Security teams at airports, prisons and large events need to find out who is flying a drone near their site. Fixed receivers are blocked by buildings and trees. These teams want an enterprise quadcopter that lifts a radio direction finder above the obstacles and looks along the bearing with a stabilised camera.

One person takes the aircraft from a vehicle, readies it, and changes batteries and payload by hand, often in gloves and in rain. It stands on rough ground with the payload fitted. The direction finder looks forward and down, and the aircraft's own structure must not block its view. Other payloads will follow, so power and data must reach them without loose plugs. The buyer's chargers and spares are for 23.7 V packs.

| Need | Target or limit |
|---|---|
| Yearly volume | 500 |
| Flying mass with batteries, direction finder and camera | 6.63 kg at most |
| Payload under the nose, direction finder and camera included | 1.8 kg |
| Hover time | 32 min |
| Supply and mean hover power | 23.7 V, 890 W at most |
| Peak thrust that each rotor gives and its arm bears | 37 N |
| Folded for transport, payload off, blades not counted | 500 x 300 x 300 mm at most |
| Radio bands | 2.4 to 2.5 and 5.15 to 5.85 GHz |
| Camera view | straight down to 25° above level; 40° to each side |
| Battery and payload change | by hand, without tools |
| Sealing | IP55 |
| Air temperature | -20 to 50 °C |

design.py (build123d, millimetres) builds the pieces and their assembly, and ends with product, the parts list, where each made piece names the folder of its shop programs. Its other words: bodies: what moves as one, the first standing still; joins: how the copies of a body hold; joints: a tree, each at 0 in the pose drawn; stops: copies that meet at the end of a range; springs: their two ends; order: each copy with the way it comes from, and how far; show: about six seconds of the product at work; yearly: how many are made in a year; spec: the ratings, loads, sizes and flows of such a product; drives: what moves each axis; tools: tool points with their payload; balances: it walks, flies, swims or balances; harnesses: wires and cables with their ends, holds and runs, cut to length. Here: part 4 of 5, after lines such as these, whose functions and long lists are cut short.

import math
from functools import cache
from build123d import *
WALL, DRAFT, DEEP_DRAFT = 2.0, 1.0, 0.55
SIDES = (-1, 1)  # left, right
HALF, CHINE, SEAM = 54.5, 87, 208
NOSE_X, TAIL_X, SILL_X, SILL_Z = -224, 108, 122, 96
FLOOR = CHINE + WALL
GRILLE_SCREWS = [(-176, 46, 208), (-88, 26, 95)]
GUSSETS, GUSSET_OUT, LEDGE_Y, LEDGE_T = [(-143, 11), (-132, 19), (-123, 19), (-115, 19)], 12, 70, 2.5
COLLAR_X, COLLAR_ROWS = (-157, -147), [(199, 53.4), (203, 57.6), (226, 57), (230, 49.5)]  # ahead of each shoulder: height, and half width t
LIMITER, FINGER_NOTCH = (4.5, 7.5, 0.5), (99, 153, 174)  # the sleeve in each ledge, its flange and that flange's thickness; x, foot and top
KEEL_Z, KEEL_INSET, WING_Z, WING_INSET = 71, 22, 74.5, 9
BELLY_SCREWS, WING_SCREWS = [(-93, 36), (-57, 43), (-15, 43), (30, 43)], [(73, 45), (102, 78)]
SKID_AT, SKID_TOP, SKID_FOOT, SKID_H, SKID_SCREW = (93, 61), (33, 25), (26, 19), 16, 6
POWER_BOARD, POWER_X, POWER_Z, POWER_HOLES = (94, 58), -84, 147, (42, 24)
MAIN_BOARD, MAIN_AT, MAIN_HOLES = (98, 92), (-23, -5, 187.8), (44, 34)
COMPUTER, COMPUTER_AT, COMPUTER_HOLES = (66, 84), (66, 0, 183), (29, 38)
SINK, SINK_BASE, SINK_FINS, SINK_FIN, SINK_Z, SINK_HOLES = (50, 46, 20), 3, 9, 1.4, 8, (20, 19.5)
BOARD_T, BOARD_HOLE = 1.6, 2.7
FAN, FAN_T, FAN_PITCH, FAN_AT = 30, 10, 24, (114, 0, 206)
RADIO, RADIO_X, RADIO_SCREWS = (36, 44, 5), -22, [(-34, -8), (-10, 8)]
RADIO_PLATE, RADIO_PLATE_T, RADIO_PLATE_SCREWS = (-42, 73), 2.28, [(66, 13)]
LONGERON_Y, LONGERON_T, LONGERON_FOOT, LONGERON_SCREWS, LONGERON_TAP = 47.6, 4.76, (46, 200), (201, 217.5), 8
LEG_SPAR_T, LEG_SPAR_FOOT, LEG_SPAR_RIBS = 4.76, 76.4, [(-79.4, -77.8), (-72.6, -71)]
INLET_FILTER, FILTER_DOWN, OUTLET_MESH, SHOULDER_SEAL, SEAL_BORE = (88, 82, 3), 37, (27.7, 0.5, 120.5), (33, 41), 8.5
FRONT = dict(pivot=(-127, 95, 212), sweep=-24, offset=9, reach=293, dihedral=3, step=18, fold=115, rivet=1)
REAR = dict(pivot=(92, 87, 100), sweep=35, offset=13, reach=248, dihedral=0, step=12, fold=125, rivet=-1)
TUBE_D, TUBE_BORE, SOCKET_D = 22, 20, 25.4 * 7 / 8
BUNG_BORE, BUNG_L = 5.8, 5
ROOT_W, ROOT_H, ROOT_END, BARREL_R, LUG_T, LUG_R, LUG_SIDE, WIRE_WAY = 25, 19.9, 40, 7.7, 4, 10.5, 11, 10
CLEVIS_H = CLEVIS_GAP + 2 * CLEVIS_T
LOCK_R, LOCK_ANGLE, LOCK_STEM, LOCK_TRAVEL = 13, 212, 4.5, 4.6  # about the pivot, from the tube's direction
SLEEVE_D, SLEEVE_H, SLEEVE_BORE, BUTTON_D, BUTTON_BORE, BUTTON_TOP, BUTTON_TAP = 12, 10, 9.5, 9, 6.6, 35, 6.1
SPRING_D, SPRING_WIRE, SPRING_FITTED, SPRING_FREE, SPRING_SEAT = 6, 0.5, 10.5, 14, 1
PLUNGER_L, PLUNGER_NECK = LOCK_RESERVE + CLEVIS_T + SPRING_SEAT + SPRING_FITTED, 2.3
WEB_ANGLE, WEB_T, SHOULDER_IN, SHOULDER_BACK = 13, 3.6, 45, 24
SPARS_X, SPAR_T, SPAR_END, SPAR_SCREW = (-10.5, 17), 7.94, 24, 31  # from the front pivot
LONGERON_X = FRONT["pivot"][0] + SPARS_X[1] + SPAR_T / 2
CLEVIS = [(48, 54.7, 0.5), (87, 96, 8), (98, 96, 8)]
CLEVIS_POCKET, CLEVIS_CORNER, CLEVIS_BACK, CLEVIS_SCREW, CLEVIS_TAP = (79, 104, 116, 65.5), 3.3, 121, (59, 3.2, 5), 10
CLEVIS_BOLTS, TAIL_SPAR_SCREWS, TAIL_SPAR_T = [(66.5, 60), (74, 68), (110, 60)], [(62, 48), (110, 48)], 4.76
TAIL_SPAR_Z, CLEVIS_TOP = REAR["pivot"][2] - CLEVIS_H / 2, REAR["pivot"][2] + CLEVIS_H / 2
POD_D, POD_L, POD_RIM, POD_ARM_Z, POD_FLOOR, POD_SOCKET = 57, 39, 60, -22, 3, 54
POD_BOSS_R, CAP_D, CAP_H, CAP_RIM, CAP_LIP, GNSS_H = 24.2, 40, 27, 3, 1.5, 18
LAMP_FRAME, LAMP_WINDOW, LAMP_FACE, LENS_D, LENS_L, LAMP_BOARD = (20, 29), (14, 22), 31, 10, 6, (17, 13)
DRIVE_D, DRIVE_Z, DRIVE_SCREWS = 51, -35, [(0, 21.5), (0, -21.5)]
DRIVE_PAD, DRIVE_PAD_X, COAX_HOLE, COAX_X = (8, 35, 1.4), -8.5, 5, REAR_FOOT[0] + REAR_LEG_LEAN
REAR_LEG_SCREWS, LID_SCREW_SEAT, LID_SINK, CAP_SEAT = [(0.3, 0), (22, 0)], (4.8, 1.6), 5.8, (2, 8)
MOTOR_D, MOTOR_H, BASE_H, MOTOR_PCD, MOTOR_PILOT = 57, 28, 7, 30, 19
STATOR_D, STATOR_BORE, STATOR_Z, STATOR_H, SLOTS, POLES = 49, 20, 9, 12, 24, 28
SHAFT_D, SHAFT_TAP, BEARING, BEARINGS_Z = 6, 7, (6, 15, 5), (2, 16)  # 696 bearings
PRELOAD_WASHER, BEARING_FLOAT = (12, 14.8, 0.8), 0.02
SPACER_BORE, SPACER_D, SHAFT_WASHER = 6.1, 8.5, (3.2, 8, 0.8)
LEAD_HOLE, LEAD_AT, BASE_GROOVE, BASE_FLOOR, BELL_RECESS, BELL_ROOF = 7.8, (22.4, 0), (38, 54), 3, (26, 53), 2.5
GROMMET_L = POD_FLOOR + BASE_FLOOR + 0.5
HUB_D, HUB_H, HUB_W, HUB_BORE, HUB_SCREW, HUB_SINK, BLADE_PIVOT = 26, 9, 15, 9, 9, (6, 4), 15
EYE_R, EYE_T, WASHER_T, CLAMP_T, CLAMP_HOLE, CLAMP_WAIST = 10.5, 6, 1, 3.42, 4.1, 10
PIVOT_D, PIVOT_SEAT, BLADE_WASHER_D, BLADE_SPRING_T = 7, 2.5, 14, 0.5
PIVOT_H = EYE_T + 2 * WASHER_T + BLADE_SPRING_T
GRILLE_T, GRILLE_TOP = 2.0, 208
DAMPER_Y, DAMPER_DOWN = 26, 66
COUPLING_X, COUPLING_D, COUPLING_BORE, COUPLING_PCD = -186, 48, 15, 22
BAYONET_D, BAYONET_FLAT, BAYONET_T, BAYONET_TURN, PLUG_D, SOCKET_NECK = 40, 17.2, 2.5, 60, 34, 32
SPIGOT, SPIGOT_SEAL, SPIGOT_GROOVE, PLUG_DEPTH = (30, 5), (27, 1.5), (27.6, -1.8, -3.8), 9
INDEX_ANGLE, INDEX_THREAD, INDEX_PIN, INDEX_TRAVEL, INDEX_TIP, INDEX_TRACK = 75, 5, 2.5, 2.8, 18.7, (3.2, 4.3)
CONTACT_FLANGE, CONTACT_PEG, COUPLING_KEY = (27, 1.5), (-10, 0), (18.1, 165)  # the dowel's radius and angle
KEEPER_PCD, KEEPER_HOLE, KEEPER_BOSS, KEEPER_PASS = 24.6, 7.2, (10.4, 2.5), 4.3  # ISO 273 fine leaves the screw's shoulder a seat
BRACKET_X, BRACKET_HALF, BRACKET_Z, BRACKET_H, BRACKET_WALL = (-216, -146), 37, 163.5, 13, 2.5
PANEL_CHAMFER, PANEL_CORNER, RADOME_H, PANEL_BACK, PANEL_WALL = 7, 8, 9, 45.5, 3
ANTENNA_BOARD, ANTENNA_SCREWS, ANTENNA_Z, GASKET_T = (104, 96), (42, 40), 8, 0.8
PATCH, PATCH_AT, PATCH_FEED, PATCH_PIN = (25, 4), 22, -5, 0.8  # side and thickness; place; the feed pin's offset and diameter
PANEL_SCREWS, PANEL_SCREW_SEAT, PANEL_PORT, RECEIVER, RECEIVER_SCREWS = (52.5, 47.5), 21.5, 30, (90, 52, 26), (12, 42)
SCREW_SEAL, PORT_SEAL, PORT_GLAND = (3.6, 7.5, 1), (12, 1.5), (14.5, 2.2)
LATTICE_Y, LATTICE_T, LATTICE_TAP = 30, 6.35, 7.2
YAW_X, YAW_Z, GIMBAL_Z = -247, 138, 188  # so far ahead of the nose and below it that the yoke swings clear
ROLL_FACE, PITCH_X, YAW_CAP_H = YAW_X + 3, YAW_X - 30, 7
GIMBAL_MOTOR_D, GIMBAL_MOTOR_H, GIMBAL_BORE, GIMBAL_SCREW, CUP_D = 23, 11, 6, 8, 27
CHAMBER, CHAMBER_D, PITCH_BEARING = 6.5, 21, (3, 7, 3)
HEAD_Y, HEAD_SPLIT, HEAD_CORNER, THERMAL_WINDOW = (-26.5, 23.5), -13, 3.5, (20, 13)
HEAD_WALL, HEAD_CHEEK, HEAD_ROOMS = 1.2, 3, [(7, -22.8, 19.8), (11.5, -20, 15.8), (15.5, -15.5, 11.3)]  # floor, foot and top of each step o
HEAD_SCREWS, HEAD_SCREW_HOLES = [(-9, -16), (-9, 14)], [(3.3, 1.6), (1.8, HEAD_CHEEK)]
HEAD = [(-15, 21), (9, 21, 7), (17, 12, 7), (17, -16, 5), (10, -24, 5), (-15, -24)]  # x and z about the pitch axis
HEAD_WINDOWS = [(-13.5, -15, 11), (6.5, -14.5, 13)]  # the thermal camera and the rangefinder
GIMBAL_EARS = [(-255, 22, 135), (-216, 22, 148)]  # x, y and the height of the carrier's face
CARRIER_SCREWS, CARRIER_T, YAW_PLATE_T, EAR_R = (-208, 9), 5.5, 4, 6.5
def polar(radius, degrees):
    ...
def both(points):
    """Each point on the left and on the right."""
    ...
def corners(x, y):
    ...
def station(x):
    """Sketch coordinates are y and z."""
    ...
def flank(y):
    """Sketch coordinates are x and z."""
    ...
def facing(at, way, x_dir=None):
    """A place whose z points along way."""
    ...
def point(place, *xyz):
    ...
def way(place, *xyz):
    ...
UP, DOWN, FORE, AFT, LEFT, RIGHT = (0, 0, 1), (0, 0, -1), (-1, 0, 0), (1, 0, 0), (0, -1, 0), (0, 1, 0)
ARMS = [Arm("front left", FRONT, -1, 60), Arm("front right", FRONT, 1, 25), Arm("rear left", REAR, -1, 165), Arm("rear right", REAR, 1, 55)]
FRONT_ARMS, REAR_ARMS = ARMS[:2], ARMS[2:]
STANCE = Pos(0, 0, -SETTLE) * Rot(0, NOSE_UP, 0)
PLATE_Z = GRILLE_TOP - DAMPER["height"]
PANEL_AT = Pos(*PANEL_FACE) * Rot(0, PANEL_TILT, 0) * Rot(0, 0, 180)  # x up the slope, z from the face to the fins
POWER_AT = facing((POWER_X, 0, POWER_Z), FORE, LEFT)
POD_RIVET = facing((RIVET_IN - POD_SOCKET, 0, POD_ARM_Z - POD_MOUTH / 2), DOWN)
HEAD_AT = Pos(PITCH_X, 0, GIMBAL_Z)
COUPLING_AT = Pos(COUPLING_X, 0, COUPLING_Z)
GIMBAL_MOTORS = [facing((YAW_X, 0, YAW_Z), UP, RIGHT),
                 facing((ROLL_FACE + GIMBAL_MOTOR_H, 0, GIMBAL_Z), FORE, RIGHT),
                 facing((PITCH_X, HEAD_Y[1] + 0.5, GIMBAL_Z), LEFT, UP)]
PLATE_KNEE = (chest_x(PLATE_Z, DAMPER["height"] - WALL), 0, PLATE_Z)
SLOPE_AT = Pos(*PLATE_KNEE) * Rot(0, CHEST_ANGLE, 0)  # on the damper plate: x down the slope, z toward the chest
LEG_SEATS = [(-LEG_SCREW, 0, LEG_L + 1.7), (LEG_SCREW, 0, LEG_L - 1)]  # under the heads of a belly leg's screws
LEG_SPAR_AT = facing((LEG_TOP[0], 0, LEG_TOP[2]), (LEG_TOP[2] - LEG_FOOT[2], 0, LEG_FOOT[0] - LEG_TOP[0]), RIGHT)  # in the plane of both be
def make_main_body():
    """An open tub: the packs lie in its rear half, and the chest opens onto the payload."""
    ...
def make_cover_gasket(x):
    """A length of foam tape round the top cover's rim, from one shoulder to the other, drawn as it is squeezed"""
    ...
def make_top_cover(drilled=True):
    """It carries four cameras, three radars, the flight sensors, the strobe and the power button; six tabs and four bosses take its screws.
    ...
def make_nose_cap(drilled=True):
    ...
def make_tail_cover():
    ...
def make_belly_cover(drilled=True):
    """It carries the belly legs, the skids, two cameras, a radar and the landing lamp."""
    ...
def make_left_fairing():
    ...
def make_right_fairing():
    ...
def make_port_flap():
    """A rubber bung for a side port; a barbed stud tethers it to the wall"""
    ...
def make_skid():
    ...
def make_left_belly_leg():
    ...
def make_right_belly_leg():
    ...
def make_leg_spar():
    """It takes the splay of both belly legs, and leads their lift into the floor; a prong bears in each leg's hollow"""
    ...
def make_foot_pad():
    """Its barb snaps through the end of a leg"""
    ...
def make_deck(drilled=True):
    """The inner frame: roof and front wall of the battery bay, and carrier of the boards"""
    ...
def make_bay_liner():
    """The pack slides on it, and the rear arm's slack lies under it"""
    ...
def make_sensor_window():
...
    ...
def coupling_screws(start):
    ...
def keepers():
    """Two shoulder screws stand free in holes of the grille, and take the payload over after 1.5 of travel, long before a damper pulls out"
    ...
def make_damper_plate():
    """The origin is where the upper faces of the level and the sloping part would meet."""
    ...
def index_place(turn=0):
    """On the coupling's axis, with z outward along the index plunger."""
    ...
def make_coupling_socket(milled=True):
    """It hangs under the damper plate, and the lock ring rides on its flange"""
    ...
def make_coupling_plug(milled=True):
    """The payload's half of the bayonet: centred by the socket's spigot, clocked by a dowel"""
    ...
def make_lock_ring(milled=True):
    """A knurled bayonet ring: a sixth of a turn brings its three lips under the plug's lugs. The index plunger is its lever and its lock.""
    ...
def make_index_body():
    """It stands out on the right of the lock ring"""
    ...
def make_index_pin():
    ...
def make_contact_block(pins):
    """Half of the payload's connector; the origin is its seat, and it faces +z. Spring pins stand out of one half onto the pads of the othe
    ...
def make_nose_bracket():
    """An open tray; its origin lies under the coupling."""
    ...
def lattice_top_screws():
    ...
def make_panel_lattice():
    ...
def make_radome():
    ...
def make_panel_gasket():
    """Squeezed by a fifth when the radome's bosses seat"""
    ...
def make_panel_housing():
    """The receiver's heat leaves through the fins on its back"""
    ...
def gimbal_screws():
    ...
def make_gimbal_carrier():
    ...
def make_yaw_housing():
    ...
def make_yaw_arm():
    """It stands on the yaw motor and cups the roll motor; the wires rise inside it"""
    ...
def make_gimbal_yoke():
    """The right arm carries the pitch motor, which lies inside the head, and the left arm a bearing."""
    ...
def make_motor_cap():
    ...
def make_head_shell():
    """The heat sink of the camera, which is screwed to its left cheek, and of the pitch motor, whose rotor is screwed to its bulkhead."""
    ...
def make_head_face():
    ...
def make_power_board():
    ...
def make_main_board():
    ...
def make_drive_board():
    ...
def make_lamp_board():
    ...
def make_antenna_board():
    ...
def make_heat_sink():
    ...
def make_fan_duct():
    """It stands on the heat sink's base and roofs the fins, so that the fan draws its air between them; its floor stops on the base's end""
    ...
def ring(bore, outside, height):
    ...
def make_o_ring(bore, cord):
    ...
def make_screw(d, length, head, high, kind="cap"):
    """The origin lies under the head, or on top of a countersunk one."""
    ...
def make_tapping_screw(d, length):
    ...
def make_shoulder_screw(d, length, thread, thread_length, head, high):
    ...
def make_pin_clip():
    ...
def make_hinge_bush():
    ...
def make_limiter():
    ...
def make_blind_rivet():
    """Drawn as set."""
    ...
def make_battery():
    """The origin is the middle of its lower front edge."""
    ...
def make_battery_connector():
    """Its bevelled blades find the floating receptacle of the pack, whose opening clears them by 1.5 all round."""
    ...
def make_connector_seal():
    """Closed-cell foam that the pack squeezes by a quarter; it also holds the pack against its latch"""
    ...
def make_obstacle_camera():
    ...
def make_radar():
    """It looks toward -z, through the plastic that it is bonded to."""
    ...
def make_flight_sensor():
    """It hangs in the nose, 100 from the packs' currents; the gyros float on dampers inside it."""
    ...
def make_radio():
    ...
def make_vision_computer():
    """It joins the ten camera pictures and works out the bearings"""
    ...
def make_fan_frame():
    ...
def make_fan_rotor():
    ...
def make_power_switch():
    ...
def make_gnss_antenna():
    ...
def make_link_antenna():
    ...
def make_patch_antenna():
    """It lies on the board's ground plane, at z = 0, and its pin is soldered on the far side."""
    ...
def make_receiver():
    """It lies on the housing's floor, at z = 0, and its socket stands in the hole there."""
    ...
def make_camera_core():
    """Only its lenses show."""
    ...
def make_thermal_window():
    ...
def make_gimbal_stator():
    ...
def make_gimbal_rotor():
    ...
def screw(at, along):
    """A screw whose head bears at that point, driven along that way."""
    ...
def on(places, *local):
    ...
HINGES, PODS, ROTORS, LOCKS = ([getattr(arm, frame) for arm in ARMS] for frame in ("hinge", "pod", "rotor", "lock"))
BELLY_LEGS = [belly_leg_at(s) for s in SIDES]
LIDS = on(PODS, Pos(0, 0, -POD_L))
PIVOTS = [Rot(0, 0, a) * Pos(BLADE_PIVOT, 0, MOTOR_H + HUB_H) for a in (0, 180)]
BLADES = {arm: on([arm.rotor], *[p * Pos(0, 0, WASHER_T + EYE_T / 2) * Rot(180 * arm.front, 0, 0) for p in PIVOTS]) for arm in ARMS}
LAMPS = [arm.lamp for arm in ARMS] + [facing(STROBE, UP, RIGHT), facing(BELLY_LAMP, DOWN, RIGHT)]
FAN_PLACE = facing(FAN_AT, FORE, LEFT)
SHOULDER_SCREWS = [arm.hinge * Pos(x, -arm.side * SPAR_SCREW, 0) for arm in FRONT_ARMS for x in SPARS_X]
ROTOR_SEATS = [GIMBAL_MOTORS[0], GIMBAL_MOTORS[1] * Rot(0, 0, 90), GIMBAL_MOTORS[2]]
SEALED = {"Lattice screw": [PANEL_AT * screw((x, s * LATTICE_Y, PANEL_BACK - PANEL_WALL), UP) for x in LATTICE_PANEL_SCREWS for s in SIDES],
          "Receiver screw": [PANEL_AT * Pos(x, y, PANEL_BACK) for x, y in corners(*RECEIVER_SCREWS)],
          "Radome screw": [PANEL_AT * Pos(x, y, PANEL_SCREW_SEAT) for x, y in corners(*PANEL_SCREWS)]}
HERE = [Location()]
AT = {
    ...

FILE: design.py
    "Wing screw": [screw((x, y, TAIL_SPAR_Z - TAIL_SPAR_T - WALL), UP) for x, y in both(WING_SCREWS)],
    "Skid screw": [screw((x + dx, y, WING_Z + WALL), DOWN) for x, y in both([SKID_AT]) for dx in (-SKID_SCREW, SKID_SCREW)],
    "Leg screw": on(BELLY_LEGS, *[Pos(*seat) for seat in LEG_SEATS]),
    "Grille screw": [Pos(x, y, z + GRILLE_T) for x, y, z in both(GRILLE_SCREWS)],
    "Radio screw": [screw((x, y, TAIL_SPAR_Z - RADIO[2]), UP) for x, y in RADIO_SCREWS],
    "Board screw": [place * Pos(x, y, BOARD_T) for place, holes in ((POWER_AT, POWER_HOLES), (Pos(*MAIN_AT), MAIN_HOLES), (Pos(*COMPUTER_AT), COMPUTER_HOLES),
                                                                   (PANEL_AT * Pos(0, 0, ANTENNA_Z), ANTENNA_SCREWS)) for x, y in corners(*holes)],
    "Sink screw": [Pos(*COMPUTER_AT) * Pos(x, y, SINK_Z + SINK_BASE) for x, y in corners(*SINK_HOLES)],
    "Fan screw": [FAN_PLACE * Pos(x, y, FAN_T) for x, y in corners(FAN_PITCH / 2, FAN_PITCH / 2)],

    "Left shoulder": HINGES[:1], "Right shoulder": HINGES[1:2], "Left clevis": HINGES[2:3], "Right clevis": HINGES[3:],
    "Front spar": [station(FRONT["pivot"][0] + x - SPAR_T / 2).location * Pos(0, FRONT["pivot"][2], 0) for x in SPARS_X],
    "Tail spar": [Pos(0, 0, TAIL_SPAR_Z - TAIL_SPAR_T)],
    "Shoulder top screw": on(SHOULDER_SCREWS, Pos(0, 0, CLEVIS_H / 2)),
    "Ledge limiter": on(SHOULDER_SCREWS, screw((0, 0, -CLEVIS_H / 2 - LEDGE_T), UP)),
    "Shoulder foot screw": on(SHOULDER_SCREWS, screw((0, 0, -CLEVIS_H / 2 - LEDGE_T - LIMITER[2]), UP)),
    "Longeron": [flank(s * LONGERON_Y + LONGERON_T / 2).location for s in SIDES],
    "Longeron screw": [screw((LONGERON_X - SPAR_T, s * LONGERON_Y, z), AFT) for z in LONGERON_SCREWS for s in SIDES],
    "Post screw": [Pos(LONGERON_FOOT[0], s * LONGERON_Y, LONGERON_FOOT[1] + 5) for s in SIDES],
    "Leg spar": [LEG_SPAR_AT * Pos(0, 0, -LEG_SPAR_T / 2)], "Radio plate": [Pos(0, 0, TAIL_SPAR_Z)],
    "Plate screw": [Pos(x, y, TAIL_SPAR_Z + RADIO_PLATE_T - 0.04) for x, y in both(RADIO_PLATE_SCREWS)],
    "Shoulder seal": [arm.hinge * facing((sum(SPARS_X) / 2, -arm.side * SHOULDER_SEAL[0], 0), (0, -arm.side, 0), AFT) for arm in FRONT_ARMS],
    "Clevis bolt": [screw((x, y, TAIL_SPAR_Z - TAIL_SPAR_T + 0.07), UP) for x, y in both(CLEVIS_BOLTS)],
    "Clevis screw": [screw((CLEVIS_SCREW[0], s * (CLEVIS[0][1] + CLEVIS_SCREW[1]), REAR["pivot"][2]), (0, -s, 0)) for s in SIDES],
    "Wall insert": [screw((CLEVIS_SCREW[0], s * HALF, REAR["pivot"][2]), (0, -s, 0)) for s in SIDES],
    "Tail spar screw": [Pos(x, y, FLOOR) for x, y in both(TAIL_SPAR_SCREWS)],
    "Hinge pin": on(HINGES, Pos(0, 0, CLEVIS_H / 2)), "Pin clip": on(HINGES, Pos(0, 0, -CLEVIS_H / 2 - 0.85)),
    "Hinge bush": on(HINGES, Pos(0, 0, ROOT_H / 2), screw((0, 0, -ROOT_H / 2), UP)),
    "Lock sleeve": on(LOCKS, Pos(0, 0, CLEVIS_H / 2)), "Lock plunger": on(LOCKS, Pos(0, 0, ROOT_H / 2)),
    "Lock spring": on(LOCKS, Pos(0, 0, CLEVIS_H / 2 + SPRING_SEAT)), "Lock button": on(LOCKS, Pos(0, 0, CLEVIS_H / 2 + SPRING_SEAT + SPRING_FITTED)),
    "Front root": [arm.root for arm in FRONT_ARMS], "Rear root": [arm.root for arm in REAR_ARMS],
    "Front tube": [arm.root for arm in FRONT_ARMS], "Rear tube": [arm.root for arm in REAR_ARMS],
    "Tube rivet": [place for arm in ARMS for place in (arm.root * root_rivet(arm.sizes), arm.pod * POD_RIVET)],
    "Root bung": [arm.root * facing(wire_way(arm.sizes), AFT) * Pos(0, 0, -2) for arm in ARMS],
    "Tube bung": on(PODS, facing((-POD_D / 2 - BUNG_L, 0, POD_ARM_Z), AFT)),
    "Pod": PODS, "Front lid": LIDS[:2], "Rear lid": LIDS[2:], "Antenna cap": on(LIDS[:2], Rot(180, 0, 0)), "Rear leg": LIDS[2:],
    "Drive pad": on(LIDS, Pos(DRIVE_PAD_X, 0, 0)), "Rear leg screw": on(LIDS[2:], *[Pos(x, y, -0.15) for x, y in REAR_LEG_SCREWS]),
    "GNSS antenna": on(PODS[:2], facing((0, 0, GNSS_H + WALL - POD_L - CAP_H), DOWN, AFT)),
    "Lid screw": on(LIDS[2:], *[screw((x, y, -LID_SCREW_SEAT[1]), UP) for x, y in pod_bosses()]),
    "Green lens": LAMPS[:4], "Clear lens": LAMPS[4:], "Lamp board": on(LAMPS, Pos(0, 0, -LENS_L - BOARD_T)),
    "Drive board": [arm.drive for arm in ARMS], "Drive screw": on([arm.drive for arm in ARMS], *[Pos(x, y, BOARD_T) for x, y in DRIVE_SCREWS]),
    "Motor base": PODS, "Stator": PODS, "Motor screw": on(PODS, *[screw((x, y, -POD_FLOOR), UP) for x, y in motor_screws()]),
    "Bearing outer ring": on(PODS, *[Pos(0, 0, z) for z in BEARINGS_Z]), "Bearing inner ring": on(ROTORS, *[Pos(0, 0, z) for z in BEARINGS_Z]),
    "Motor bell": ROTORS, "Magnet ring": ROTORS, "Motor shaft": ROTORS, "Shaft shim": on(ROTORS, Pos(0, 0, STATOR_Z + STATOR_H)),
    "Preload washer": on(PODS, Pos(0, 0, BEARINGS_Z[0] + BEARING[2])),
    "Bearing spacer": on(ROTORS, Pos(0, 0, BEARINGS_Z[0] + BEARING[2])), "Lead grommet": on(PODS, Pos(*LEAD_AT, -POD_FLOOR), Pos(COAX_X, 0, -POD_L - GROMMET_L)),
    "Shaft washer": on(ROTORS, Pos(0, 0, BEARINGS_Z[0] - SHAFT_WASHER[2])), "Shaft screw": on(ROTORS, screw((0, 0, BEARINGS_Z[0] - SHAFT_WASHER[2]), UP)),
    "Propeller hub": on(ROTORS, Pos(0, 0, MOTOR_H)), "Hub screw": on(ROTORS, *[Pos(0, s * HUB_SCREW, MOTOR_H + HUB_H - HUB_SINK[1]) for s in SIDES]),
    "CCW blade": [p for arm in ARMS if arm.hand > 0 for p in BLADES[arm]], "CW blade": [p for arm in ARMS if arm.hand < 0 for p in BLADES[arm]],
    "Blade pivot": on(ROTORS, *PIVOTS), "Blade washer": on(on(ROTORS, *PIVOTS), Location(), Pos(0, 0, WASHER_T + EYE_T)),
    "Blade spring": on(on(ROTORS, *PIVOTS), Pos(0, 0, PIVOT_H - BLADE_SPRING_T)),
    "Blade clamp": on(ROTORS, Pos(0, 0, MOTOR_H + HUB_H + PIVOT_H)), "Blade screw": on(on(ROTORS, *PIVOTS), Pos(0, 0, PIVOT_H + CLAMP_T)),

    "Payload damper": [Pos(COUPLING_X, s * DAMPER_Y, PLATE_Z) for s in SIDES] + [SLOPE_AT * Pos(DAMPER_DOWN, s * DAMPER_Y, 0) for s in SIDES],
    "Damper plate": [Pos(*PLATE_KNEE)],
    "Coupling socket": [COUPLING_AT], "Coupling plug": [COUPLING_AT], "Lock ring": [COUPLING_AT],
    "Index body": [COUPLING_AT * index_place()], "Index pin": [COUPLING_AT * index_place()],
    "Contact pins": [COUPLING_AT * Pos(0, 0, -SPIGOT[1]) * Rot(180, 0, 0)], "Contact pads": [COUPLING_AT * Pos(0, 0, -PLUG_DEPTH)],
    "Keeper screw": [Pos(COUPLING_X + x, y, PLATE_Z) for x, y in keepers()], "Spigot seal": [COUPLING_AT * Pos(0, 0, sum(SPIGOT_GROOVE[1:]) / 2)],
    "Coupling key": [COUPLING_AT * Pos(*polar(*COUPLING_KEY), 0.2 - BAYONET_T)],
    "Socket screw": [Pos(COUPLING_X + x, y, PLATE_Z) for x, y in coupling_screws(60)],
    "Plug screw": [screw((COUPLING_X + x, y, BRACKET_Z), UP) for x, y in coupling_screws(0)],
    "Nose bracket": [Pos(COUPLING_X, 0, BRACKET_Z)],
    "Bracket screw": [Pos(x, y, BRACKET_Z + BRACKET_WALL) for x, y in lattice_top_screws() + both([CARRIER_SCREWS])],
    "Panel lattice": [flank(s * LATTICE_Y + LATTICE_T / 2).location for s in SIDES],
    "Radome": [PANEL_AT], "Panel housing": [PANEL_AT], "Panel gasket": [PANEL_AT * Pos(0, 0, RADOME_H)], "Antenna board": [PANEL_AT * Pos(0, 0, ANTENNA_Z)],
    "Patch antenna": [PANEL_AT * Pos(x, y, ANTENNA_Z) for x, y in corners(PATCH_AT, PATCH_AT)],
    "Receiver": [PANEL_AT * Pos(0, 0, PANEL_BACK - PANEL_WALL)], "Port seal": [PANEL_AT * Pos(PANEL_PORT, 0, PANEL_BACK - PANEL_WALL + PORT_GLAND[1] - PORT_SEAL[1] / 2)],
    **{name: on(seats, Pos(0, 0, SCREW_SEAL[2])) for name, seats in SEALED.items()}, "Screw seal": [seat for seats in SEALED.values() for seat in seats],
    "Gimbal carrier": HERE, "Yaw housing": HERE, "Yaw arm": HERE, "Gimbal yoke": HERE, "Gimbal damper": [Pos(*at) for at in both(GIMBAL_EARS)],
    "Gimbal stator": GIMBAL_MOTORS, "Gimbal rotor": ROTOR_SEATS, "Motor cap": on(GIMBAL_MOTORS[1:], screw((0, 0, -WALL - CHAMBER), UP)),
    "Gimbal stator screw": on(GIMBAL_MOTORS, *[screw((x, y, -WALL), UP) for x, y in gimbal_screws()]),
    "Gimbal rotor screw": on(ROTOR_SEATS, *[Pos(x, y, GIMBAL_MOTOR_H + WALL) for x, y in gimbal_screws()]),
    "Head shell": [HEAD_AT], "Head face": [HEAD_AT], "Camera core": [HEAD_AT],
    "Thermal window": [HEAD_AT * facing((HEAD[0][0] + 0.8, *HEAD_WINDOWS[0][:2]), FORE, RIGHT)],
    "Pitch outer ring": [facing((PITCH_X, HEAD_Y[0] - 0.5, GIMBAL_Z), LEFT)], "Pitch inner ring": [facing((PITCH_X, HEAD_Y[0] - 0.5, GIMBAL_Z), LEFT)],
    "Pitch pin": [facing((PITCH_X, HEAD_Y[0] + HEAD_CHEEK, GIMBAL_Z), LEFT)],
    "Core screw": [HEAD_AT * screw((x, HEAD_Y[0] + HEAD_SCREW_HOLES[0][1], z), RIGHT) for x, z in HEAD_SCREWS],
}


def placed(name, piece):
    return [piece.moved(STANCE * place) for place in AT[name]]


if __name__ == "__main__":
    assembly = Compound(children=[
        *placed("Main body", make_main_body()),  # Main body

        *placed("Top cover", make_top_cover()),  # Top cover
        *placed("Nose cap", make_nose_cap()),  # Nose cap
        *placed("Tail cover", make_tail_cover()),  # Tail cover
        *placed("Belly cover", make_belly_cover()),  # Belly cover
        *placed("Left fairing", make_left_fairing()),  # Left fairing
        *placed("Right fairing", make_right_fairing()),  # Right fairing
        *placed("Chest grille", make_chest_grille()),  # Chest grille
        *placed("Deck", make_deck()),  # Deck
        *placed("Skid", make_skid()),  # Skid
        *placed("Left belly leg", make_left_belly_leg()),  # Left belly leg
        *placed("Right belly leg", make_right_belly_leg()),  # Right belly leg
        *placed("Battery latch", make_battery_latch()),  # Battery latch
        *placed("Bay liner", make_bay_liner()),  # Bay liner
        *placed("Sensor window", make_sensor_window()),  # Sensor window
        *placed("Inlet filter", make_inlet_filter()),  # Inlet filter
        *placed("Shoulder seal", make_shoulder_seal()),  # Shoulder seal
        *placed("Outlet mesh", revolved([(0, 0), (OUTLET_MESH[0], 0), OUTLET_MESH[:2], (0, OUTLET_MESH[1])])),  # Outlet mesh
        *placed("Front cover gasket", make_cover_gasket((NOSE_X, COLLAR_X[1] - 1))),  # Front cover gasket
        *placed("Rear cover gasket", make_cover_gasket((FRONT["pivot"][0] + SHOULDER_BACK + 1, TAIL_X))),  # Rear cover gasket
        *placed("Grille bung", ring(6.4, COUPLING_BORE + 1.2, GRILLE_T + KEEPER_BOSS[1])),  # Grille bung
        *placed("Port flap", make_port_flap()),  # Port flap
        *placed("Foot pad", make_foot_pad()),  # Foot pad
        *placed("Link antenna", make_link_antenna()),  # Link antenna
        *placed("Battery", make_battery()),  # Battery
        *placed("Battery connector", make_battery_connector()),  # Battery connector
        *placed("Connector seal", make_connector_seal()),  # Connector seal
        *placed("Latch screw", make_shoulder_screw(4, 3, 3, 7, 7, 3)),  # Latch screw
        *placed("Latch spring", make_lock_spring()),  # Latch spring
        *placed("Threaded insert", revolved([(3, 0), (4, 0), (4, -6), (3, -6)])),  # Threaded insert
        *placed("Power board", make_power_board()),  # Power board
        *placed("Main board", make_main_board()),  # Main board
        *placed("Drive board", make_drive_board()),  # Drive board
        *placed("Lamp board", make_lamp_board()),  # Lamp board
        *placed("Antenna board", make_antenna_board()),  # Antenna board
        *placed("Patch antenna", make_patch_antenna()),  # Patch antenna
        *placed("Heat sink", make_heat_sink()),  # Heat sink
        *placed("Fan duct", make_fan_duct()),  # Fan duct
        *placed("Vision computer", make_vision_computer()),  # Vision computer
        *placed("Fan frame", make_fan_frame()),  # Fan frame
        *placed("Fan rotor", make_fan_rotor()),  # Fan rotor
        *placed("Radio", make_radio()),  # Radio
        *placed("Power switch", make_power_switch()),  # Power switch
        *placed("Obstacle camera", make_obstacle_camera()),  # Obstacle camera
        *placed("Radar", make_radar()),  # Radar
        *placed("Flight sensor", make_flight_sensor()),  # Flight sensor
        *placed("Sensor screw", make_tapping_screw(2.2, 6.5)),  # Sensor screw
        *placed("Deck screw", make_tapping_screw(2.2, 6.5)),  # Deck screw
        *placed("Nose cap screw", make_tapping_screw(2.2, 6.5)),  # Nose cap screw
        *placed("Grille screw", make_tapping_screw(2.2, 6.5)),  # Grille screw
        *placed("Board screw", make_tapping_screw(2.2, 6.5)),  # Board screw
        *placed("Drive screw", make_tapping_screw(2.2, 6.5)),  # Drive screw
        *placed("Cover screw", make_tapping_screw(2.2, 9.5)),  # Cover screw
        *placed("Nose screw", make_tapping_screw(2.2, 9.5)),  # Nose screw
        *placed("Tail screw", make_tapping_screw(2.2, 9.5)),  # Tail screw
        *placed("Belly screw", make_tapping_screw(2.2, 9.5)),  # Belly screw
        *placed("Skid screw", make_tapping_screw(2.2, 9.5)),  # Skid screw
        *placed("Radio screw", make_tapping_screw(2.2, 13)),  # Radio screw
        *placed("Rear leg screw", make_screw(2.9, 13, 5.5, 1.3, "sunk")),  # Rear leg screw
        *placed("Lid screw", make_tapping_screw(2.2, 9.5)),  # Lid screw
        *placed("Clevis screw", make_screw(2, 6, 3.8, 2)),  # Clevis screw
        *placed("Wall insert", revolved([(2, 0), (3, 0), (3, -3), (2, -3)])),  # Wall insert
        *placed("Fan screw", make_tapping_screw(2.2, 16)),  # Fan screw
        *placed("Leg screw", make_tapping_screw(2.9, 13)),  # Leg screw
        *placed("Radome screw", make_tapping_screw(2.9, 19)),  # Radome screw
        *placed("Wing screw", make_screw(2.5, 6, 4.7, 1.4, "pan")),  # Wing screw
        *placed("Sink screw", make_screw(2, 8, 3.8, 2)),  # Sink screw
        *placed("Left shoulder", make_left_shoulder()),  # Left shoulder
        *placed("Right shoulder", make_right_shoulder()),  # Right shoulder
        *placed("Left clevis", make_left_clevis()),  # Left clevis
        *placed("Right clevis", make_right_clevis()),  # Right clevis
        *placed("Front spar", make_front_spar()),  # Front spar
        *placed("Tail spar", make_tail_spar()),  # Tail spar
        *placed("Longeron", make_longeron()),  # Longeron
        *placed("Leg spar", make_leg_spar()),  # Leg spar
        *placed("Radio plate", make_radio_plate()),  # Radio plate
        *placed("Longeron screw", make_screw(2.5, 14, 4.5, 2.5)),  # Longeron screw
        *placed("Post screw", make_tapping_screw(2.2, 13)),  # Post screw
        *placed("Plate screw", make_screw(3, 8, 6.72, 1.86, "sunk")),  # Plate screw
        *placed("Ledge limiter", make_limiter()),  # Ledge limiter
        *placed("Shoulder top screw", make_screw(3, 12, 6.72, 1.86, "sunk")),  # Shoulder top screw
        *placed("Shoulder foot screw", make_screw(3, 16, 5.7, 1.65, "pan")),  # Shoulder foot screw
        *placed("Clevis bolt", make_screw(4, 12, 8.96, 2.48, "sunk")),  # Clevis bolt
        *placed("Tail spar screw", make_screw(3, 10, 5.7, 1.65, "pan")),  # Tail spar screw
        *placed("Hinge pin", make_hinge_pin()),  # Hinge pin
        *placed("Lock plunger", make_lock_plunger()),  # Lock plunger
        *placed("Lock sleeve", make_lock_sleeve()),  # Lock sleeve
        *placed("Lock button", make_lock_button()),  # Lock button
        *placed("Lock spring", make_lock_spring()),  # Lock spring
        *placed("Pin clip", make_pin_clip()),  # Pin clip
        *placed("Hinge bush", make_hinge_bush()),  # Hinge bush
        *placed("Front root", make_front_root()),  # Front root
        *placed("Rear root", make_rear_root()),  # Rear root
        *placed("Front tube", make_tube(FRONT)),  # Front tube
        *placed("Rear tube", make_tube(REAR)),  # Rear tube
        *placed("Tube bung", ring(BUNG_BORE, TUBE_BORE + 1.2, BUNG_L)),  # Tube bung
        *placed("Root bung", ring(BUNG_BORE, WIRE_WAY + 0.6, BUNG_L)),  # Root bung
        *placed("Tube rivet", make_blind_rivet()),  # Tube rivet
        *placed("Pod", make_pod()),  # Pod
        *placed("Front lid", make_front_lid()),  # Front lid
        *placed("Rear lid", make_rear_lid()),  # Rear lid
        *placed("Drive pad", make_pad(*DRIVE_PAD)),  # Drive pad
        *placed("Antenna cap", make_antenna_cap()),  # Antenna cap
        *placed("Rear leg", make_rear_leg()),  # Rear leg
        *placed("GNSS antenna", make_gnss_antenna()),  # GNSS antenna
        *placed("Green lens", make_lamp_lens()),  # Green lens
        *placed("Clear lens", make_lamp_lens()),  # Clear lens
        *placed("Motor base", make_motor_base()),  # Motor base
        *placed("Motor bell", make_motor_bell()),  # Motor bell
        *placed("Motor shaft", make_motor_shaft()),  # Motor shaft
        *placed("Stator", make_stator()),  # Stator
        *placed("Magnet ring", make_magnet_ring()),  # Magnet ring
        *placed("Bearing outer ring", ring(8.9, *BEARING[1:])),  # Bearing outer ring
        *placed("Bearing inner ring", ring(BEARING[0], 8.9, BEARING[2])),  # Bearing inner ring
        *placed("Bearing spacer", make_bearing_spacer()),  # Bearing spacer
        *placed("Preload washer", ring(*PRELOAD_WASHER)),  # Preload washer
        *placed("Lead grommet", ring(6.6, LEAD_HOLE + 0.4, GROMMET_L)),  # Lead grommet
        *placed("Shaft shim", ring(SPACER_BORE, SPACER_D, 1)),  # Shaft shim
        *placed("Shaft washer", ring(*SHAFT_WASHER)),  # Shaft washer
        *placed("Shaft screw", make_screw(3, 6, 5.5, 3)),  # Shaft screw
        *placed("Motor screw", make_screw(3, 8, 5.5, 3)),  # Motor screw
        *placed("Hub screw", make_screw(3, 10, 5.5, 3)),  # Hub screw
        *placed("Propeller hub", make_propeller_hub()),  # Propeller hub
        *placed("Blade pivot", make_blade_pivot()),  # Blade pivot
        *placed("Blade clamp", make_blade_clamp()),  # Blade clamp
        *placed("CCW blade", make_ccw_blade()),  # CCW blade
        *placed("CW blade", make_cw_blade()),  # CW blade
        *placed("Blade washer", ring(PIVOT_D + 0.2, BLADE_WASHER_D, WASHER_T)),  # Blade washer
        *placed("Blade spring", ring(PIVOT_D + 0.4, 14, BLADE_SPRING_T)),  # Blade spring
        *placed("Blade screw", make_screw(4, 20, 7.6, 2.2, "pan")),  # Blade screw
        *placed("Payload damper", make_payload_damper()),  # Payload damper
        *placed("Gimbal damper", make_gimbal_damper()),  # Gimbal damper
        *placed("Damper plate", make_damper_plate()),  # Damper plate
        *placed("Coupling socket", make_coupling_socket()),  # Coupling socket
        *placed("Coupling plug", make_coupling_plug()),  # Coupling plug
        *placed("Lock ring", make_lock_ring()),  # Lock ring
        *placed("Index body", make_index_body()),  # Index body
        *placed("Index pin", make_index_pin()),  # Index pin
        *placed("Spigot seal", make_o_ring(SPIGOT_GROOVE[0] - 0.3, SPIGOT_SEAL[1])),  # Spigot seal
        *placed("Contact pins", make_contact_block(pins=True)),  # Contact pins
        *placed("Contact pads", make_contact_block(pins=False)),  # Contact pads
        *placed("Keeper screw", make_shoulder_screw(5, 20, 4, 8, 9, 4)),  # Keeper screw
        *placed("Coupling key", revolved([(0, 0), (2, 0), (2, 6), (0, 6)])),  # Coupling key
        *placed("Socket screw", make_screw(3, 8, 5.7, 1.65, "pan")),  # Socket screw
        *placed("Plug screw", make_screw(3, 8, 5.7, 1.65, "pan")),  # Plug screw
        *placed("Lattice screw", make_screw(3, 8, 5.7, 1.65, "pan")),  # Lattice screw
        *placed("Receiver screw", make_screw(3, 8, 5.7, 1.65, "pan")),  # Receiver screw
        *placed("Bracket screw", make_screw(3, 8, 5.7, 1.65, "pan")),  # Bracket screw
        *placed("Nose bracket", make_nose_bracket()),  # Nose bracket
        *placed("Panel lattice", make_panel_lattice()),  # Panel lattice
        *placed("Panel housing", make_panel_housing()),  # Panel housing
        *placed("Screw seal", ring(*SCREW_SEAL)),  # Screw seal
        *placed("Port seal", make_o_ring(*PORT_SEAL)),  # Port seal
        *placed("Radome", make_radome()),  # Radome
        *placed("Panel gasket", make_panel_gasket()),  # Panel gasket
        *placed("Receiver", make_receiver()),  # Receiver
        *placed("Gimbal carrier", make_gimbal_carrier()),  # Gimbal carrier
        *placed("Yaw housing", make_yaw_housing()),  # Yaw housing
        *placed("Yaw arm", make_yaw_arm()),  # Yaw arm
        *placed("Gimbal yoke", make_gimbal_yoke()),  # Gimbal yoke
        *placed("Motor cap", make_motor_cap()),  # Motor cap
        *placed("Head shell", make_head_shell()),  # Head shell
        *placed("Head face", make_head_face()),  # Head face
        *placed("Gimbal stator", make_gimbal_stator()),  # Gimbal stator
        *placed("Gimbal rotor", make_gimbal_rotor()),  # Gimbal rotor
        *placed("Gimbal stator screw", make_screw(2, 5, 3.8, 2)),  # Gimbal stator screw
        *placed("Gimbal rotor screw", make_screw(2, 5, 3.8, 2)),  # Gimbal rotor screw
        *placed("Camera core", make_camera_core()),  # Camera core
        *placed("Core screw", make_screw(1.6, 4, 3, 1.6)),  # Core screw
        *placed("Thermal window", make_thermal_window()),  # Thermal window
        *placed("Pitch outer ring", ring(4.3, *PITCH_BEARING[1:])),  # Pitch outer ring
        *placed("Pitch inner ring", ring(PITCH_BEARING[0], 4.3, PITCH_BEARING[2])),  # Pitch inner ring
        *placed("Pitch pin", revolved([(0, 0), (3, 0), (3, 6), (0, 6)])),  # Pitch pin
    ])


# ================================================================ the product
SHELL, NYLON, ALLOY, STAINLESS = "PC-ABS", "PA6-GF30", "aluminium 6061-T6", "stainless steel 303"
HARD_ALLOY, STEEL = "aluminium 7075-T6", "alloy steel 42CrMo4"  # the steel is turned as sold, at 30 HRC
GREY, BLACK, PAINTED, ANODISED = "#a9abae plastic", "#2a2b2d plastic", "#a9abae paint", "#2a2b2d anodised aluminium"
MOTOR_KIT = "frameless outrunner motor 5012, 24 slots 28 poles, N42SH, 290 KV, 24 V 750 W"
COOLING_FAN = "axial fan 30 x 30 x 10 with brushless motor, 5 V 1 W, 7 m3/h"
INDEX_PLUNGER = "miniature index plunger M5, sprung pin 2.5, travel 2.8"
GIMBAL_MOTOR = "hollow-shaft brushless gimbal motor 23 x 11 with bearings, encoder and CAN driver, 12 V 2 W"


def made(folder, material, finish, **more):
    return {"folder": folder, "material": material, "finish": finish, **more}


def standard(name):
    return {"bought": name, "material": "stainless steel", "finish": "blackened steel"}


def unit(name, finish, grams, **more):
    return {"bought": name, "finish": finish, "grams": grams, **more}


def thread(male, d, pitch, start, length, along=UP):
    return {"male": male, "d": d, "pitch": pitch, "from": start, "to": tuple(Vector(start) + Vector(along) * length)}


PIECES = {
    "Main body": made("main_body", SHELL, GREY),
    "Top cover": made("top_cover", SHELL, GREY),
    "Nose cap": made("nose_cap", SHELL, GREY),
    "Tail cover": made("tail_cover", SHELL, GREY),
    "Belly cover": made("belly_cover", SHELL, GREY),
    "Left fairing": made("left_fairing", SHELL, GREY),
    "Right fairing": made("right_fairing", SHELL, GREY),
    "Chest grille": made("chest_grille", NYLON, BLACK),
    "Deck": made("deck", NYLON, BLACK),
    "Skid": made("skid", NYLON, BLACK),
    "Left belly leg": made("left_belly_leg", NYLON, BLACK),
    "Right belly leg": made("right_belly_leg", NYLON, BLACK),
    "Battery latch": made("battery_latch", NYLON, BLACK),
    "Bay liner": made("bay_liner", "PC", BLACK),
    "Sensor window": made("sensor_window", "PC", "#d5d7da plastic"),
    "Inlet filter": made("inlet_filter", "foam", "black rubber"),
    "Shoulder seal": made("shoulder_seal", "foam", "black rubber"),
    "Outlet mesh": unit("water-repellent vent mesh, round filter 28", "black plastic", 0.1, material="PET"),
    "Front cover gasket": unit("adhesive foam gasket tape 2 x 0.8, 280 long", "dark grey rubber", 0.2, material="foam"),
    "Rear cover gasket": unit("adhesive foam gasket tape 2 x 0.8, 550 long", "dark grey rubber", 0.4, material="foam"),
    "Grille bung": unit("slit rubber sealing insert 4.5 long, for a 15 mm bore and two cables", "black rubber", 0.9),
    "Port flap": made("port_flap", "silicone", "#9a9c9f plastic"),
    "Foot pad": made("foot_pad", "silicone", "black rubber"),
    "Link antenna": unit("adhesive dipole antenna 0.9 to 5.8 GHz, 40 x 6", "black plastic", 2),
    "Battery": unit("lithium polymer battery 6S 23.7 V 10 Ah 237 Wh, with protection, thermistor and heater", "#5f6164 plastic", 995),
    "Battery connector": unit("blade battery connector, 9 blades, 60 A", "black plastic", 9),
    "Connector seal": made("connector_seal", "foam", "black rubber"),
    "Latch screw": unit("shoulder screw 4 x 3, M3, stainless", "stainless steel", 1.4, threads=[thread(True, 3, 0.5, (0, 0, 0), -7)]),
    "Latch spring": made("lock_spring", "stainless steel 304", "stainless steel"),
    "Threaded insert": {"bought": "INSERT M3x6"},
    "Power board": made("power_board", "FR4", "green plastic"),
    "Main board": made("main_board", "FR4", "green plastic"),
    "Drive board": made("drive_board", "FR4", "green plastic"),
    "Lamp board": made("lamp_board", "FR4", "green plastic"),
    "Antenna board": made("antenna_board", "FR4", "green plastic"),
    "Patch antenna": unit("dual-band ceramic patch antenna 25 x 25 x 4, 2.4 to 2.5 and 5.15 to 5.85 GHz, pin feed", "white plastic", 7),
    "Heat sink": made("heat_sink", "aluminium 6063-T6", ANODISED),
    "Fan duct": made("fan_duct", "PA12", "white plastic"),
    "Vision computer": unit("vision computer module 18 to 27 V 12 W, ten camera inputs, USB-C host", "green plastic", 95,
                                threads=[thread(False, 2, 0.4, (x, y, SINK_Z), -6) for x, y in corners(*SINK_HOLES)]),
    "Fan frame": unit(COOLING_FAN, "black plastic", 5),
    "Fan rotor": unit(COOLING_FAN, "dark grey plastic", 3),
    "Radio": unit("video link radio module 5 V 4 W, four antenna ports", "stainless steel", 28),
    "Power switch": unit("sealed oval push button 10 x 18, 50 mA", GREY, 2),
    "Obstacle camera": unit("fisheye camera module 5 V 0.3 W, barrel 11", "#14161a plastic", 5),
    "Radar": unit("60 GHz radar sensor module 5 V 0.5 W", "green plastic", 3),
    "Flight sensor": unit("damped inertial sensor, compass and barometer module with CAN, 5 V 0.4 W", "black plastic", 10),
    "Sensor screw": standard("TAPPING 2.2x6.5"),
    "Deck screw": standard("TAPPING 2.2x6.5"),
    "Nose cap screw": standard("TAPPING 2.2x6.5"),
    "Grille screw": standard("TAPPING 2.2x6.5"),
    "Board screw": standard("TAPPING 2.2x6.5"),
    "Drive screw": standard("TAPPING 2.2x6.5"),
    "Cover screw": standard("TAPPING 2.2x9.5"),
    "Nose screw": standard("TAPPING 2.2x9.5"),
    "Tail screw": standard("TAPPING 2.2x9.5"),
    "Belly screw": standard("TAPPING 2.2x9.5"),
    "Skid screw": standard("TAPPING 2.2x9.5"),
    "Radio screw": standard("TAPPING 2.2x13"),
    "Rear leg screw": unit("countersunk tapping screw ISO 7050 2.9 x 13, stainless", "stainless steel", 0.55, threads=[thread(True, 2.9, -1.1, (0, 0, -2), -11)]),
    "Lid screw": standard("TAPPING 2.2x9.5"),
    "Clevis screw": standard("ISO4762 M2x6"),
    "Wall insert": {"bought": "INSERT M2x3"},
    "Fan screw": standard("TAPPING 2.2x16"),
    "Leg screw": standard("TAPPING 2.9x13"),
    "Radome screw": standard("TAPPING 2.9x19"),
    "Wing screw": standard("ISO7380 M2.5x6"),
    "Sink screw": standard("ISO4762 M2x8"),
    "Left shoulder": made("left_shoulder", ALLOY, PAINTED),
    "Right shoulder": made("right_shoulder", ALLOY, PAINTED),
    "Left clevis": made("left_clevis", ALLOY, PAINTED),
    "Right clevis": made("right_clevis", ALLOY, PAINTED),
    "Front spar": made("front_spar", ALLOY, "aluminium"),
    "Tail spar": made("tail_spar", ALLOY, "aluminium"),
    "Longeron": made("longeron", ALLOY, "aluminium"),
    "Leg spar": made("leg_spar", ALLOY, "aluminium"),
    "Radio plate": made("radio_plate", ALLOY, "aluminium"),
    "Longeron screw": standard("ISO4762 M2.5x14"),
    "Post screw": standard("TAPPING 2.2x13"),
    "Plate screw": standard("ISO10642 M3x8"),
    "Ledge limiter": unit("flanged compression limiter M3, 4.5 x 2.5, flange 7.5", "blackened steel", 0.3, material="stainless steel"),
    "Shoulder top screw": standard("ISO10642 M3x12"),
    "Shoulder foot screw": standard("ISO7380 M3x16"),
    "Clevis bolt": standard("ISO10642 M4x12"),
    "Tail spar screw": standard("ISO7380 M3x10"),
    "Hinge pin": made("hinge_pin", STAINLESS, "stainless steel"),
    "Lock plunger": made("lock_plunger", STEEL, "nickel", threads=[thread(True, 3, 0.5, (0, 0, PLUNGER_L + 1), 3.5)]),
    "Lock sleeve": made("lock_sleeve", HARD_ALLOY, "#a9abae anodised aluminium"),
    "Lock button": made("lock_button", ALLOY, "#a9abae anodised aluminium", threads=[thread(False, 3, 0.5, (0, 0, 0), BUTTON_TAP)]),
    "Lock spring": made("lock_spring", "stainless steel 304", "stainless steel"),
    "Pin clip": standard("DIN6799 5"),
    "Hinge bush": unit("flanged plain bush 6 x 8 x 6, flange 12, plastic", "dark grey plastic", 0.28, material="filled pa6 with solid lubricant"),
    "Front root": made("front_root", HARD_ALLOY, ANODISED),
    "Rear root": made("rear_root", HARD_ALLOY, ANODISED),
    "Front tube": unit("carbon fibre tube 22 x 20, 245.5 long, drilled", "#232426 plastic", 26, material="carbon fibre"),
    "Rear tube": unit("carbon fibre tube 22 x 20, 206.5 long, drilled", "#232426 plastic", 22, material="carbon fibre"),
    "Root bung": unit("slit rubber sealing insert 5 long, for a 10 mm bore and a 6 mm cable", "black rubber", 0.4),
    "Tube bung": unit("slit rubber sealing insert 5 long, for a 20 mm bore and a 6 mm cable", "black rubber", 1.7),
    "Tube rivet": unit("closed-end blind rivet 2.4 x 6, stainless", "blackened steel", 0.3, material="stainless steel", set=True),
    "Pod": made("pod", NYLON, BLACK),
    "Front lid": made("front_lid", ALLOY, ANODISED),
    "Rear lid": made("rear_lid", ALLOY, ANODISED),
    "Drive pad": unit("silicone thermal gap pad 8 x 35 x 2, 5 W/mK, one side tacky", "grey rubber", 1.6, material="silicone"),
    "Antenna cap": made("antenna_cap", "PC", BLACK),
    "Rear leg": made("rear_leg", NYLON, BLACK),
    "GNSS antenna": unit("helical GNSS antenna 32 x 18", "copper", 14),
    "Green lens": made("lamp_lens", "PC", "#2fe6a0 plastic"),
    "Clear lens": made("lamp_lens", "PC", "clear"),
    "Motor base": made("motor_base", ALLOY, ANODISED),
    "Motor bell": made("motor_bell", ALLOY, ANODISED),
    "Motor shaft": made("motor_shaft", STAINLESS, "stainless steel"),
    "Stator": unit(MOTOR_KIT, "copper", 125),
    "Magnet ring": unit(MOTOR_KIT, "stainless steel", 41),
    "Bearing outer ring": {"bought": "BEARING 696"},
    "Bearing inner ring": {"bought": "BEARING 696"},
    "Bearing spacer": made("bearing_spacer", ALLOY, "aluminium"),
    "Preload washer": unit("wave spring washer 12 x 14.8, free height 1.5, 30 N/mm", "stainless steel", 0.1, material="stainless spring steel 301"),
    "Lead grommet": unit("silicone sleeve grommet 6.6 x 8.2, 6.5 long", "black rubber", 0.15, material="silicone"),
    "Shaft shim": unit("shim ring 6 x 8.5 x 1", "stainless steel", 0.2),
    "Shaft washer": unit("washer 3.2 x 8 x 0.8, stainless", "stainless steel", 0.27),
    "Shaft screw": standard("ISO4762 M3x6"),
    "Motor screw": standard("ISO4762 M3x8"),
    "Hub screw": standard("ISO4762 M3x10"),
    "Propeller hub": made("propeller_hub", ALLOY, ANODISED),
    "Blade pivot": made("blade_pivot", STAINLESS, "stainless steel"),
    "Blade clamp": made("blade_clamp", ALLOY, ANODISED),
    "CCW blade": made("ccw_blade", NYLON, BLACK),
    "CW blade": made("cw_blade", NYLON, BLACK),
    "Blade washer": unit("ptfe washer 7.2 x 14 x 1", "white plastic", 0.25, material="PTFE"),
    "Blade spring": unit("wave spring washer 7.4 x 14, 0.15 thick, free height 1.3, 25 N/mm", "stainless steel", 0.13, material="stainless spring steel 301"),
    "Blade screw": standard("ISO7380 M4x20"),
    "Payload damper": made("payload_damper", "silicone", "dark grey rubber"),
    "Gimbal damper": unit("hollow silicone damping ball 10 x 7, 30 Shore A, 1.5 N/mm", "black rubber", 0.4, material="silicone"),
    "Damper plate": made("damper_plate", "aluminium 5052-H32", "#4a4c4f anodised aluminium"),
    "Coupling socket": made("coupling_socket", ALLOY, ANODISED),
    "Coupling plug": made("coupling_plug", ALLOY, ANODISED),
    "Lock ring": made("lock_ring", ALLOY, "dark grey anodised aluminium"),
    "Index body": unit(INDEX_PLUNGER, "blackened steel", 3, threads=[thread(True, INDEX_THREAD, 0.8, (0, 0, COUPLING_D / 2), -4)]),
    "Index pin": unit(INDEX_PLUNGER, "black plastic", 2),
    "Spigot seal": {"bought": "ORING 27x1.5", "material": "silicone"},
    "Contact pins": unit("spring-pin connector, 16 contacts of 3 A, flange 27", "black plastic", 3),
    "Contact pads": unit("pad connector for spring pins, 16 contacts of 3 A, flange 27", "black plastic", 3),
    "Keeper screw": unit("shoulder screw 5 x 20, M4, stainless", "stainless steel", 5.5, threads=[thread(True, 4, 0.7, (0, 0, 0), -8)]),
    "Coupling key": {"bought": "ISO2338 2x6"},
    "Socket screw": standard("ISO7380 M3x8"),
    "Plug screw": standard("ISO7380 M3x8"),
    "Lattice screw": standard("ISO7380 M3x8"),
    "Receiver screw": standard("ISO7380 M3x8"),
    "Bracket screw": standard("ISO7380 M3x8"),
    "Nose bracket": made("nose_bracket", ALLOY, PAINTED),
    "Panel lattice": made("panel_lattice", ALLOY, PAINTED),
    "Panel housing": made("panel_housing", ALLOY, PAINTED),
    "Screw seal": unit("bonded seal M3, 3.6 x 7.5 x 1", "stainless steel", 0.2, material="stainless steel"),
    "Port seal": {"bought": "ORING 12x1.5", "material": "rubber EPDM"},
    "Radome": made("radome", SHELL, GREY),
    "Panel gasket": made("panel_gasket", "silicone", "grey rubber"),
    "Receiver": unit("four-channel radio receiver module 2.4 to 5.8 GHz, USB-C 20 W", "aluminium", 310,
                         threads=[thread(False, 3, 0.5, (x, y, 0), -7) for x, y in corners(*RECEIVER_SCREWS)]),
    "Gimbal carrier": made("gimbal_carrier", "PA12", PAINTED),
    "Yaw housing": made("yaw_housing", "PA12", PAINTED),
    "Yaw arm": made("yaw_arm", "PA12", PAINTED),
    "Gimbal yoke": made("gimbal_yoke", "PA12", PAINTED),
    "Motor cap": made("motor_cap", "PA12", PAINTED),
    "Head shell": made("head_shell", ALLOY, PAINTED),
    "Head face": made("head_face", "PA12", PAINTED),
    "Gimbal stator": unit(GIMBAL_MOTOR, "blackened steel", 13, threads=[thread(False, 2, 0.4, (x, y, 0), 3.5) for x, y in gimbal_screws()]),
    "Gimbal rotor": unit(GIMBAL_MOTOR, "blackened steel", 8, threads=[thread(False, 2, 0.4, (x, y, GIMBAL_MOTOR_H), -3.7) for x, y in gimbal_screws()]),
    "Gimbal stator screw": standard("ISO4762 M2x5"),
    "Gimbal rotor screw": standard("ISO4762 M2x5"),
    "Camera core": unit("camera module with zoom, wide, thermal and rangefinder sensors, 12 V 4 W", "#14161a plastic", 85,
                        threads=[thread(False, 1.6, 0.35, (x, HEAD_Y[0] + HEAD_CHEEK, z), 3.5, RIGHT) for x, z in HEAD_SCREWS]),
    "Core screw": standard("ISO4762 M1.6x4"),
    "Thermal window": unit("germanium window 20 x 13 x 1", "chrome", 1.4),
    "Pitch outer ring": {"bought": "BEARING 683"},
    "Pitch inner ring": {"bought": "BEARING 683"},
    "Pitch pin": {"bought": "ISO2338 3x6"},
}


def copies(*names):
    return [f"{name}-{i + 1}" for name in names for i in range(len(AT[name]))]


def share(name, index, of):
    """The copies of a piece that belong to one of several like sub-assemblies."""
    each = len(AT[name]) // of
    return copies(name)[index * each:(index + 1) * each]


def place_of(copy):
    name, number = copy.rsplit("-", 1)
    return AT[name][int(number) - 1]


def of_arm(arm, *names):
    """The copies that one arm carries; Root, Tube, Blade and Block stand for the piece of its place and hand."""
    i, end = ARMS.index(arm), "Front" if arm.front else "Rear"
    handed = {"Root": (f"{end} root", i % 2, 2), "Tube": (f"{end} tube", i % 2, 2), "Blade": ("CCW blade" if arm.hand > 0 else "CW blade", i // 2, 2),
              "Block": (("Left " if arm.side < 0 else "Right ") + ("shoulder" if arm.front else "clevis"), 0, 1), "Lamp board": ("Lamp board", i, 6)}
    handed |= {name: (name, i % 2, 2) for name in ("Front lid", "Rear lid", "Lid screw", "Antenna cap", "GNSS antenna", "Rear leg", "Rear leg screw")}
    return [copy for name in names for copy in share(*handed.get(name, (name, i, 4)))]


def hinge(name, parent, place, **more):
    """A hinge about the z of a place; the body that it moves has its name."""
    return {"name": name, "type": "hinge", "on": parent, "moves": name, "at": point(place, 0, 0, 0), "axis": way(place, *UP), **more}


def put(names, side=None, travel=30, **more):
    """A step of the order; without a side, the copies start a group."""
    return {"put": [names] if isinstance(names, str) else names, **({"from": side, "travel": travel} if side else {}), **more}


def along_own(names, local=UP, travel=25):
    """Steps that bring each copy in along an axis of its own, as a screw goes."""
    sides = {}
    for copy in names:
        sides.setdefault(tuple(way(place_of(copy), *local)), []).append(copy)
    return [put(together, side, travel) for side, together in sides.items()]


def group(name, *steps):
    return {"group": name, "steps": list(steps)}


def standing(entry, word=""):
    """Joints, steps or harnesses, with their points and directions carried from aircraft coordinates to the floor's."""
    if isinstance(entry, dict):
        return {key: standing(value, key) for key, value in entry.items()}
    if not isinstance(entry, (list, tuple)):
        return entry
    if len(entry) == 3 and all(isinstance(value, (int, float)) for value in entry):
        return (way if word in ("axis", "from", "path", "out", "row", "exit", "along") else point)(STANCE, *entry)
    return [standing(value, word) for value in entry]


# ---------------------------------------------------------------- bodies and joints
# Machine screws have a nylon locking patch; lock buttons go on with threadlocker, and upper motor bearings and lock sleeves with retaining compound
# The glue is epoxy on tubes, stators, magnets and the pitch bearing; elsewhere it is a sealant that can be cut for service
BODIES, JOINS, JOINTS, STOPS, SPRINGS, DRIVES = {"frame": ["Main body-1"]}, [], [], [], [], []
ROTOR_DRIVE = {"rated": 0.55, "peak": 1.0, "speed": 5500 * 6}  # 290 rpm a volt gives 0.033 N m an ampere: 17 A and 31 A
PEAK_THRUST = 37  # N a rotor at 5500 rpm; it hovers on 16 N at 3600 rpm
GIMBAL_DRIVE = {"rated": 0.025, "peak": 0.04, "speed": 100}


def stowed(arm, inward):
    """Both blades swung along the arm, toward its root (1) or away from it (-1)."""
    turn, splay = (-arm.hand, 14) if arm.front else (arm.hand, 0)
    return {f"{arm.name} rotor": turn * (90 - arm.rotor_angle) + splay, f"{arm.name} blade 1": 90 * turn * inward, f"{arm.name} blade 2": -90 * turn * inward}

for arm in ARMS:
    fold, lock, rotor = (f"{arm.name} {part}" for part in ("arm", "lock", "rotor"))
    block_, root_, tube_, pod_, base_, bell_ = of_arm(arm, "Block", "Root", "Tube", "Pod", "Motor base", "Motor bell")
    ending = ("Antenna cap", "GNSS antenna", "Front lid") if arm.front else ("Rear leg", "Link antenna", "Rear lid", "Foot pad", "Rear leg screw", "Lid screw")
    BODIES[fold] = of_arm(arm, "Root", "Hinge bush", "Tube", "Root bung", "Tube bung", "Pod", "Green lens", "Lamp board", "Drive board", "Drive screw", "Motor base", "Stator", "Motor screw",
                          "Bearing outer ring", "Preload washer", "Lead grommet", "Tube rivet", "Drive pad", *ending)
    BODIES[lock] = of_arm(arm, "Lock plunger", "Lock button")
    BODIES[rotor] = of_arm(arm, "Motor bell", "Magnet ring", "Motor shaft", "Bearing inner ring", "Shaft shim", "Shaft washer", "Shaft screw", "Propeller hub", "Hub screw",
                           "Bearing spacer", "Blade pivot", "Blade washer", "Blade spring", "Blade clamp", "Blade screw")
    # The lock holds the arm open and folded; its button is pressed only to free it.
    JOINTS += [{"name": lock, "type": "slide", "on": "frame", "moves": lock, "at": point(arm.lock, 0, 0, CLEVIS_H / 2), "axis": way(arm.lock, *DOWN), "range": [0, LOCK_TRAVEL]},
               hinge(fold, "frame", arm.hinge * Rot(90 - 90 * arm.hand, 0, 0), range=[0, arm.sizes["fold"]], holds_by=[BODIES[lock][0], root_], lifted=not arm.front,
                     after={**stowed(arm, 1), **stowed(ARMS[ARMS.index(arm) - 2], -1), lock: LOCK_TRAVEL}),
               hinge(rotor, fold, arm.pod * Rot(90 - 90 * arm.hand + 180 * arm.front, 0, 0))]
    for number, blade in enumerate(of_arm(arm, "Blade"), 1):
        other = of_arm(arm, "Blade")[number % 2]
        swing = {-127.7: other, 125.2: of_arm(arm, "Propeller hub")[0]} if arm.front else {-127.7: other, 134.7: other}
        BODIES[f"{arm.name} blade {number}"] = [blade]
        JOINTS.append(hinge(f"{arm.name} blade {number}", rotor, place_of(blade) * Rot(90 - 90 * arm.hand, 0, 0), range=list(swing), holds_by="load"))
        STOPS += [{"joint": f"{arm.name} blade {number}", "at": at, "between": [blade, stop]} for at, stop in swing.items()]
    STOPS += [{"joint": fold, "at": at, "between": [root_, block_]} for at in (0, arm.sizes["fold"])]
    STOPS += [{"joint": lock, "at": 0, "between": [*of_arm(arm, "Lock plunger"), root_]}, {"joint": lock, "at": LOCK_TRAVEL, "between": of_arm(arm, "Lock button", "Lock sleeve")}]
    spring_ = of_arm(arm, "Lock spring")[0]
    SPRINGS.append({"copy": spring_, "from": ["frame", point(STANCE * place_of(spring_), 0, 0, 0)], "to": [lock, point(STANCE * place_of(spring_), 0, 0, SPRING_FITTED)]})
    DRIVES.append({"joint": rotor, "by": of_arm(arm, "Stator", "Magnet ring"), **ROTOR_DRIVE})
    JOINS += [[tube_, root_, "glue"], [tube_, pod_, "glue"], [*of_arm(arm, "Lock sleeve"), block_, "press"], [*of_arm(arm, "Motor shaft"), bell_, "press"],
              *[[bush, root_, "press"] for bush in of_arm(arm, "Hinge bush")], [of_arm(arm, "Bearing outer ring")[1], base_, "press"], [*of_arm(arm, "Drive pad", ending[2]), "glue"],
              *[[grommet, seat, "press"] for grommet, seat in zip(of_arm(arm, "Lead grommet"), of_arm(arm, "Motor base", ending[2]))],
              [*of_arm(arm, "Tube bung"), tube_, "press"], [*of_arm(arm, "Root bung"), root_, "press"],
              [*of_arm(arm, "Stator"), base_, "glue"], [*of_arm(arm, "Magnet ring"), bell_, "glue"], [*of_arm(arm, "Green lens"), pod_, "glue"], [*of_arm(arm, *ending[:2]), "glue"],
              [*of_arm(arm, ending[2]), pod_, "glue"], [*of_arm(arm, "Front lid", "Antenna cap"), "glue"] if arm.front else [*of_arm(arm, "Foot pad", "Rear leg"), "snap"]]
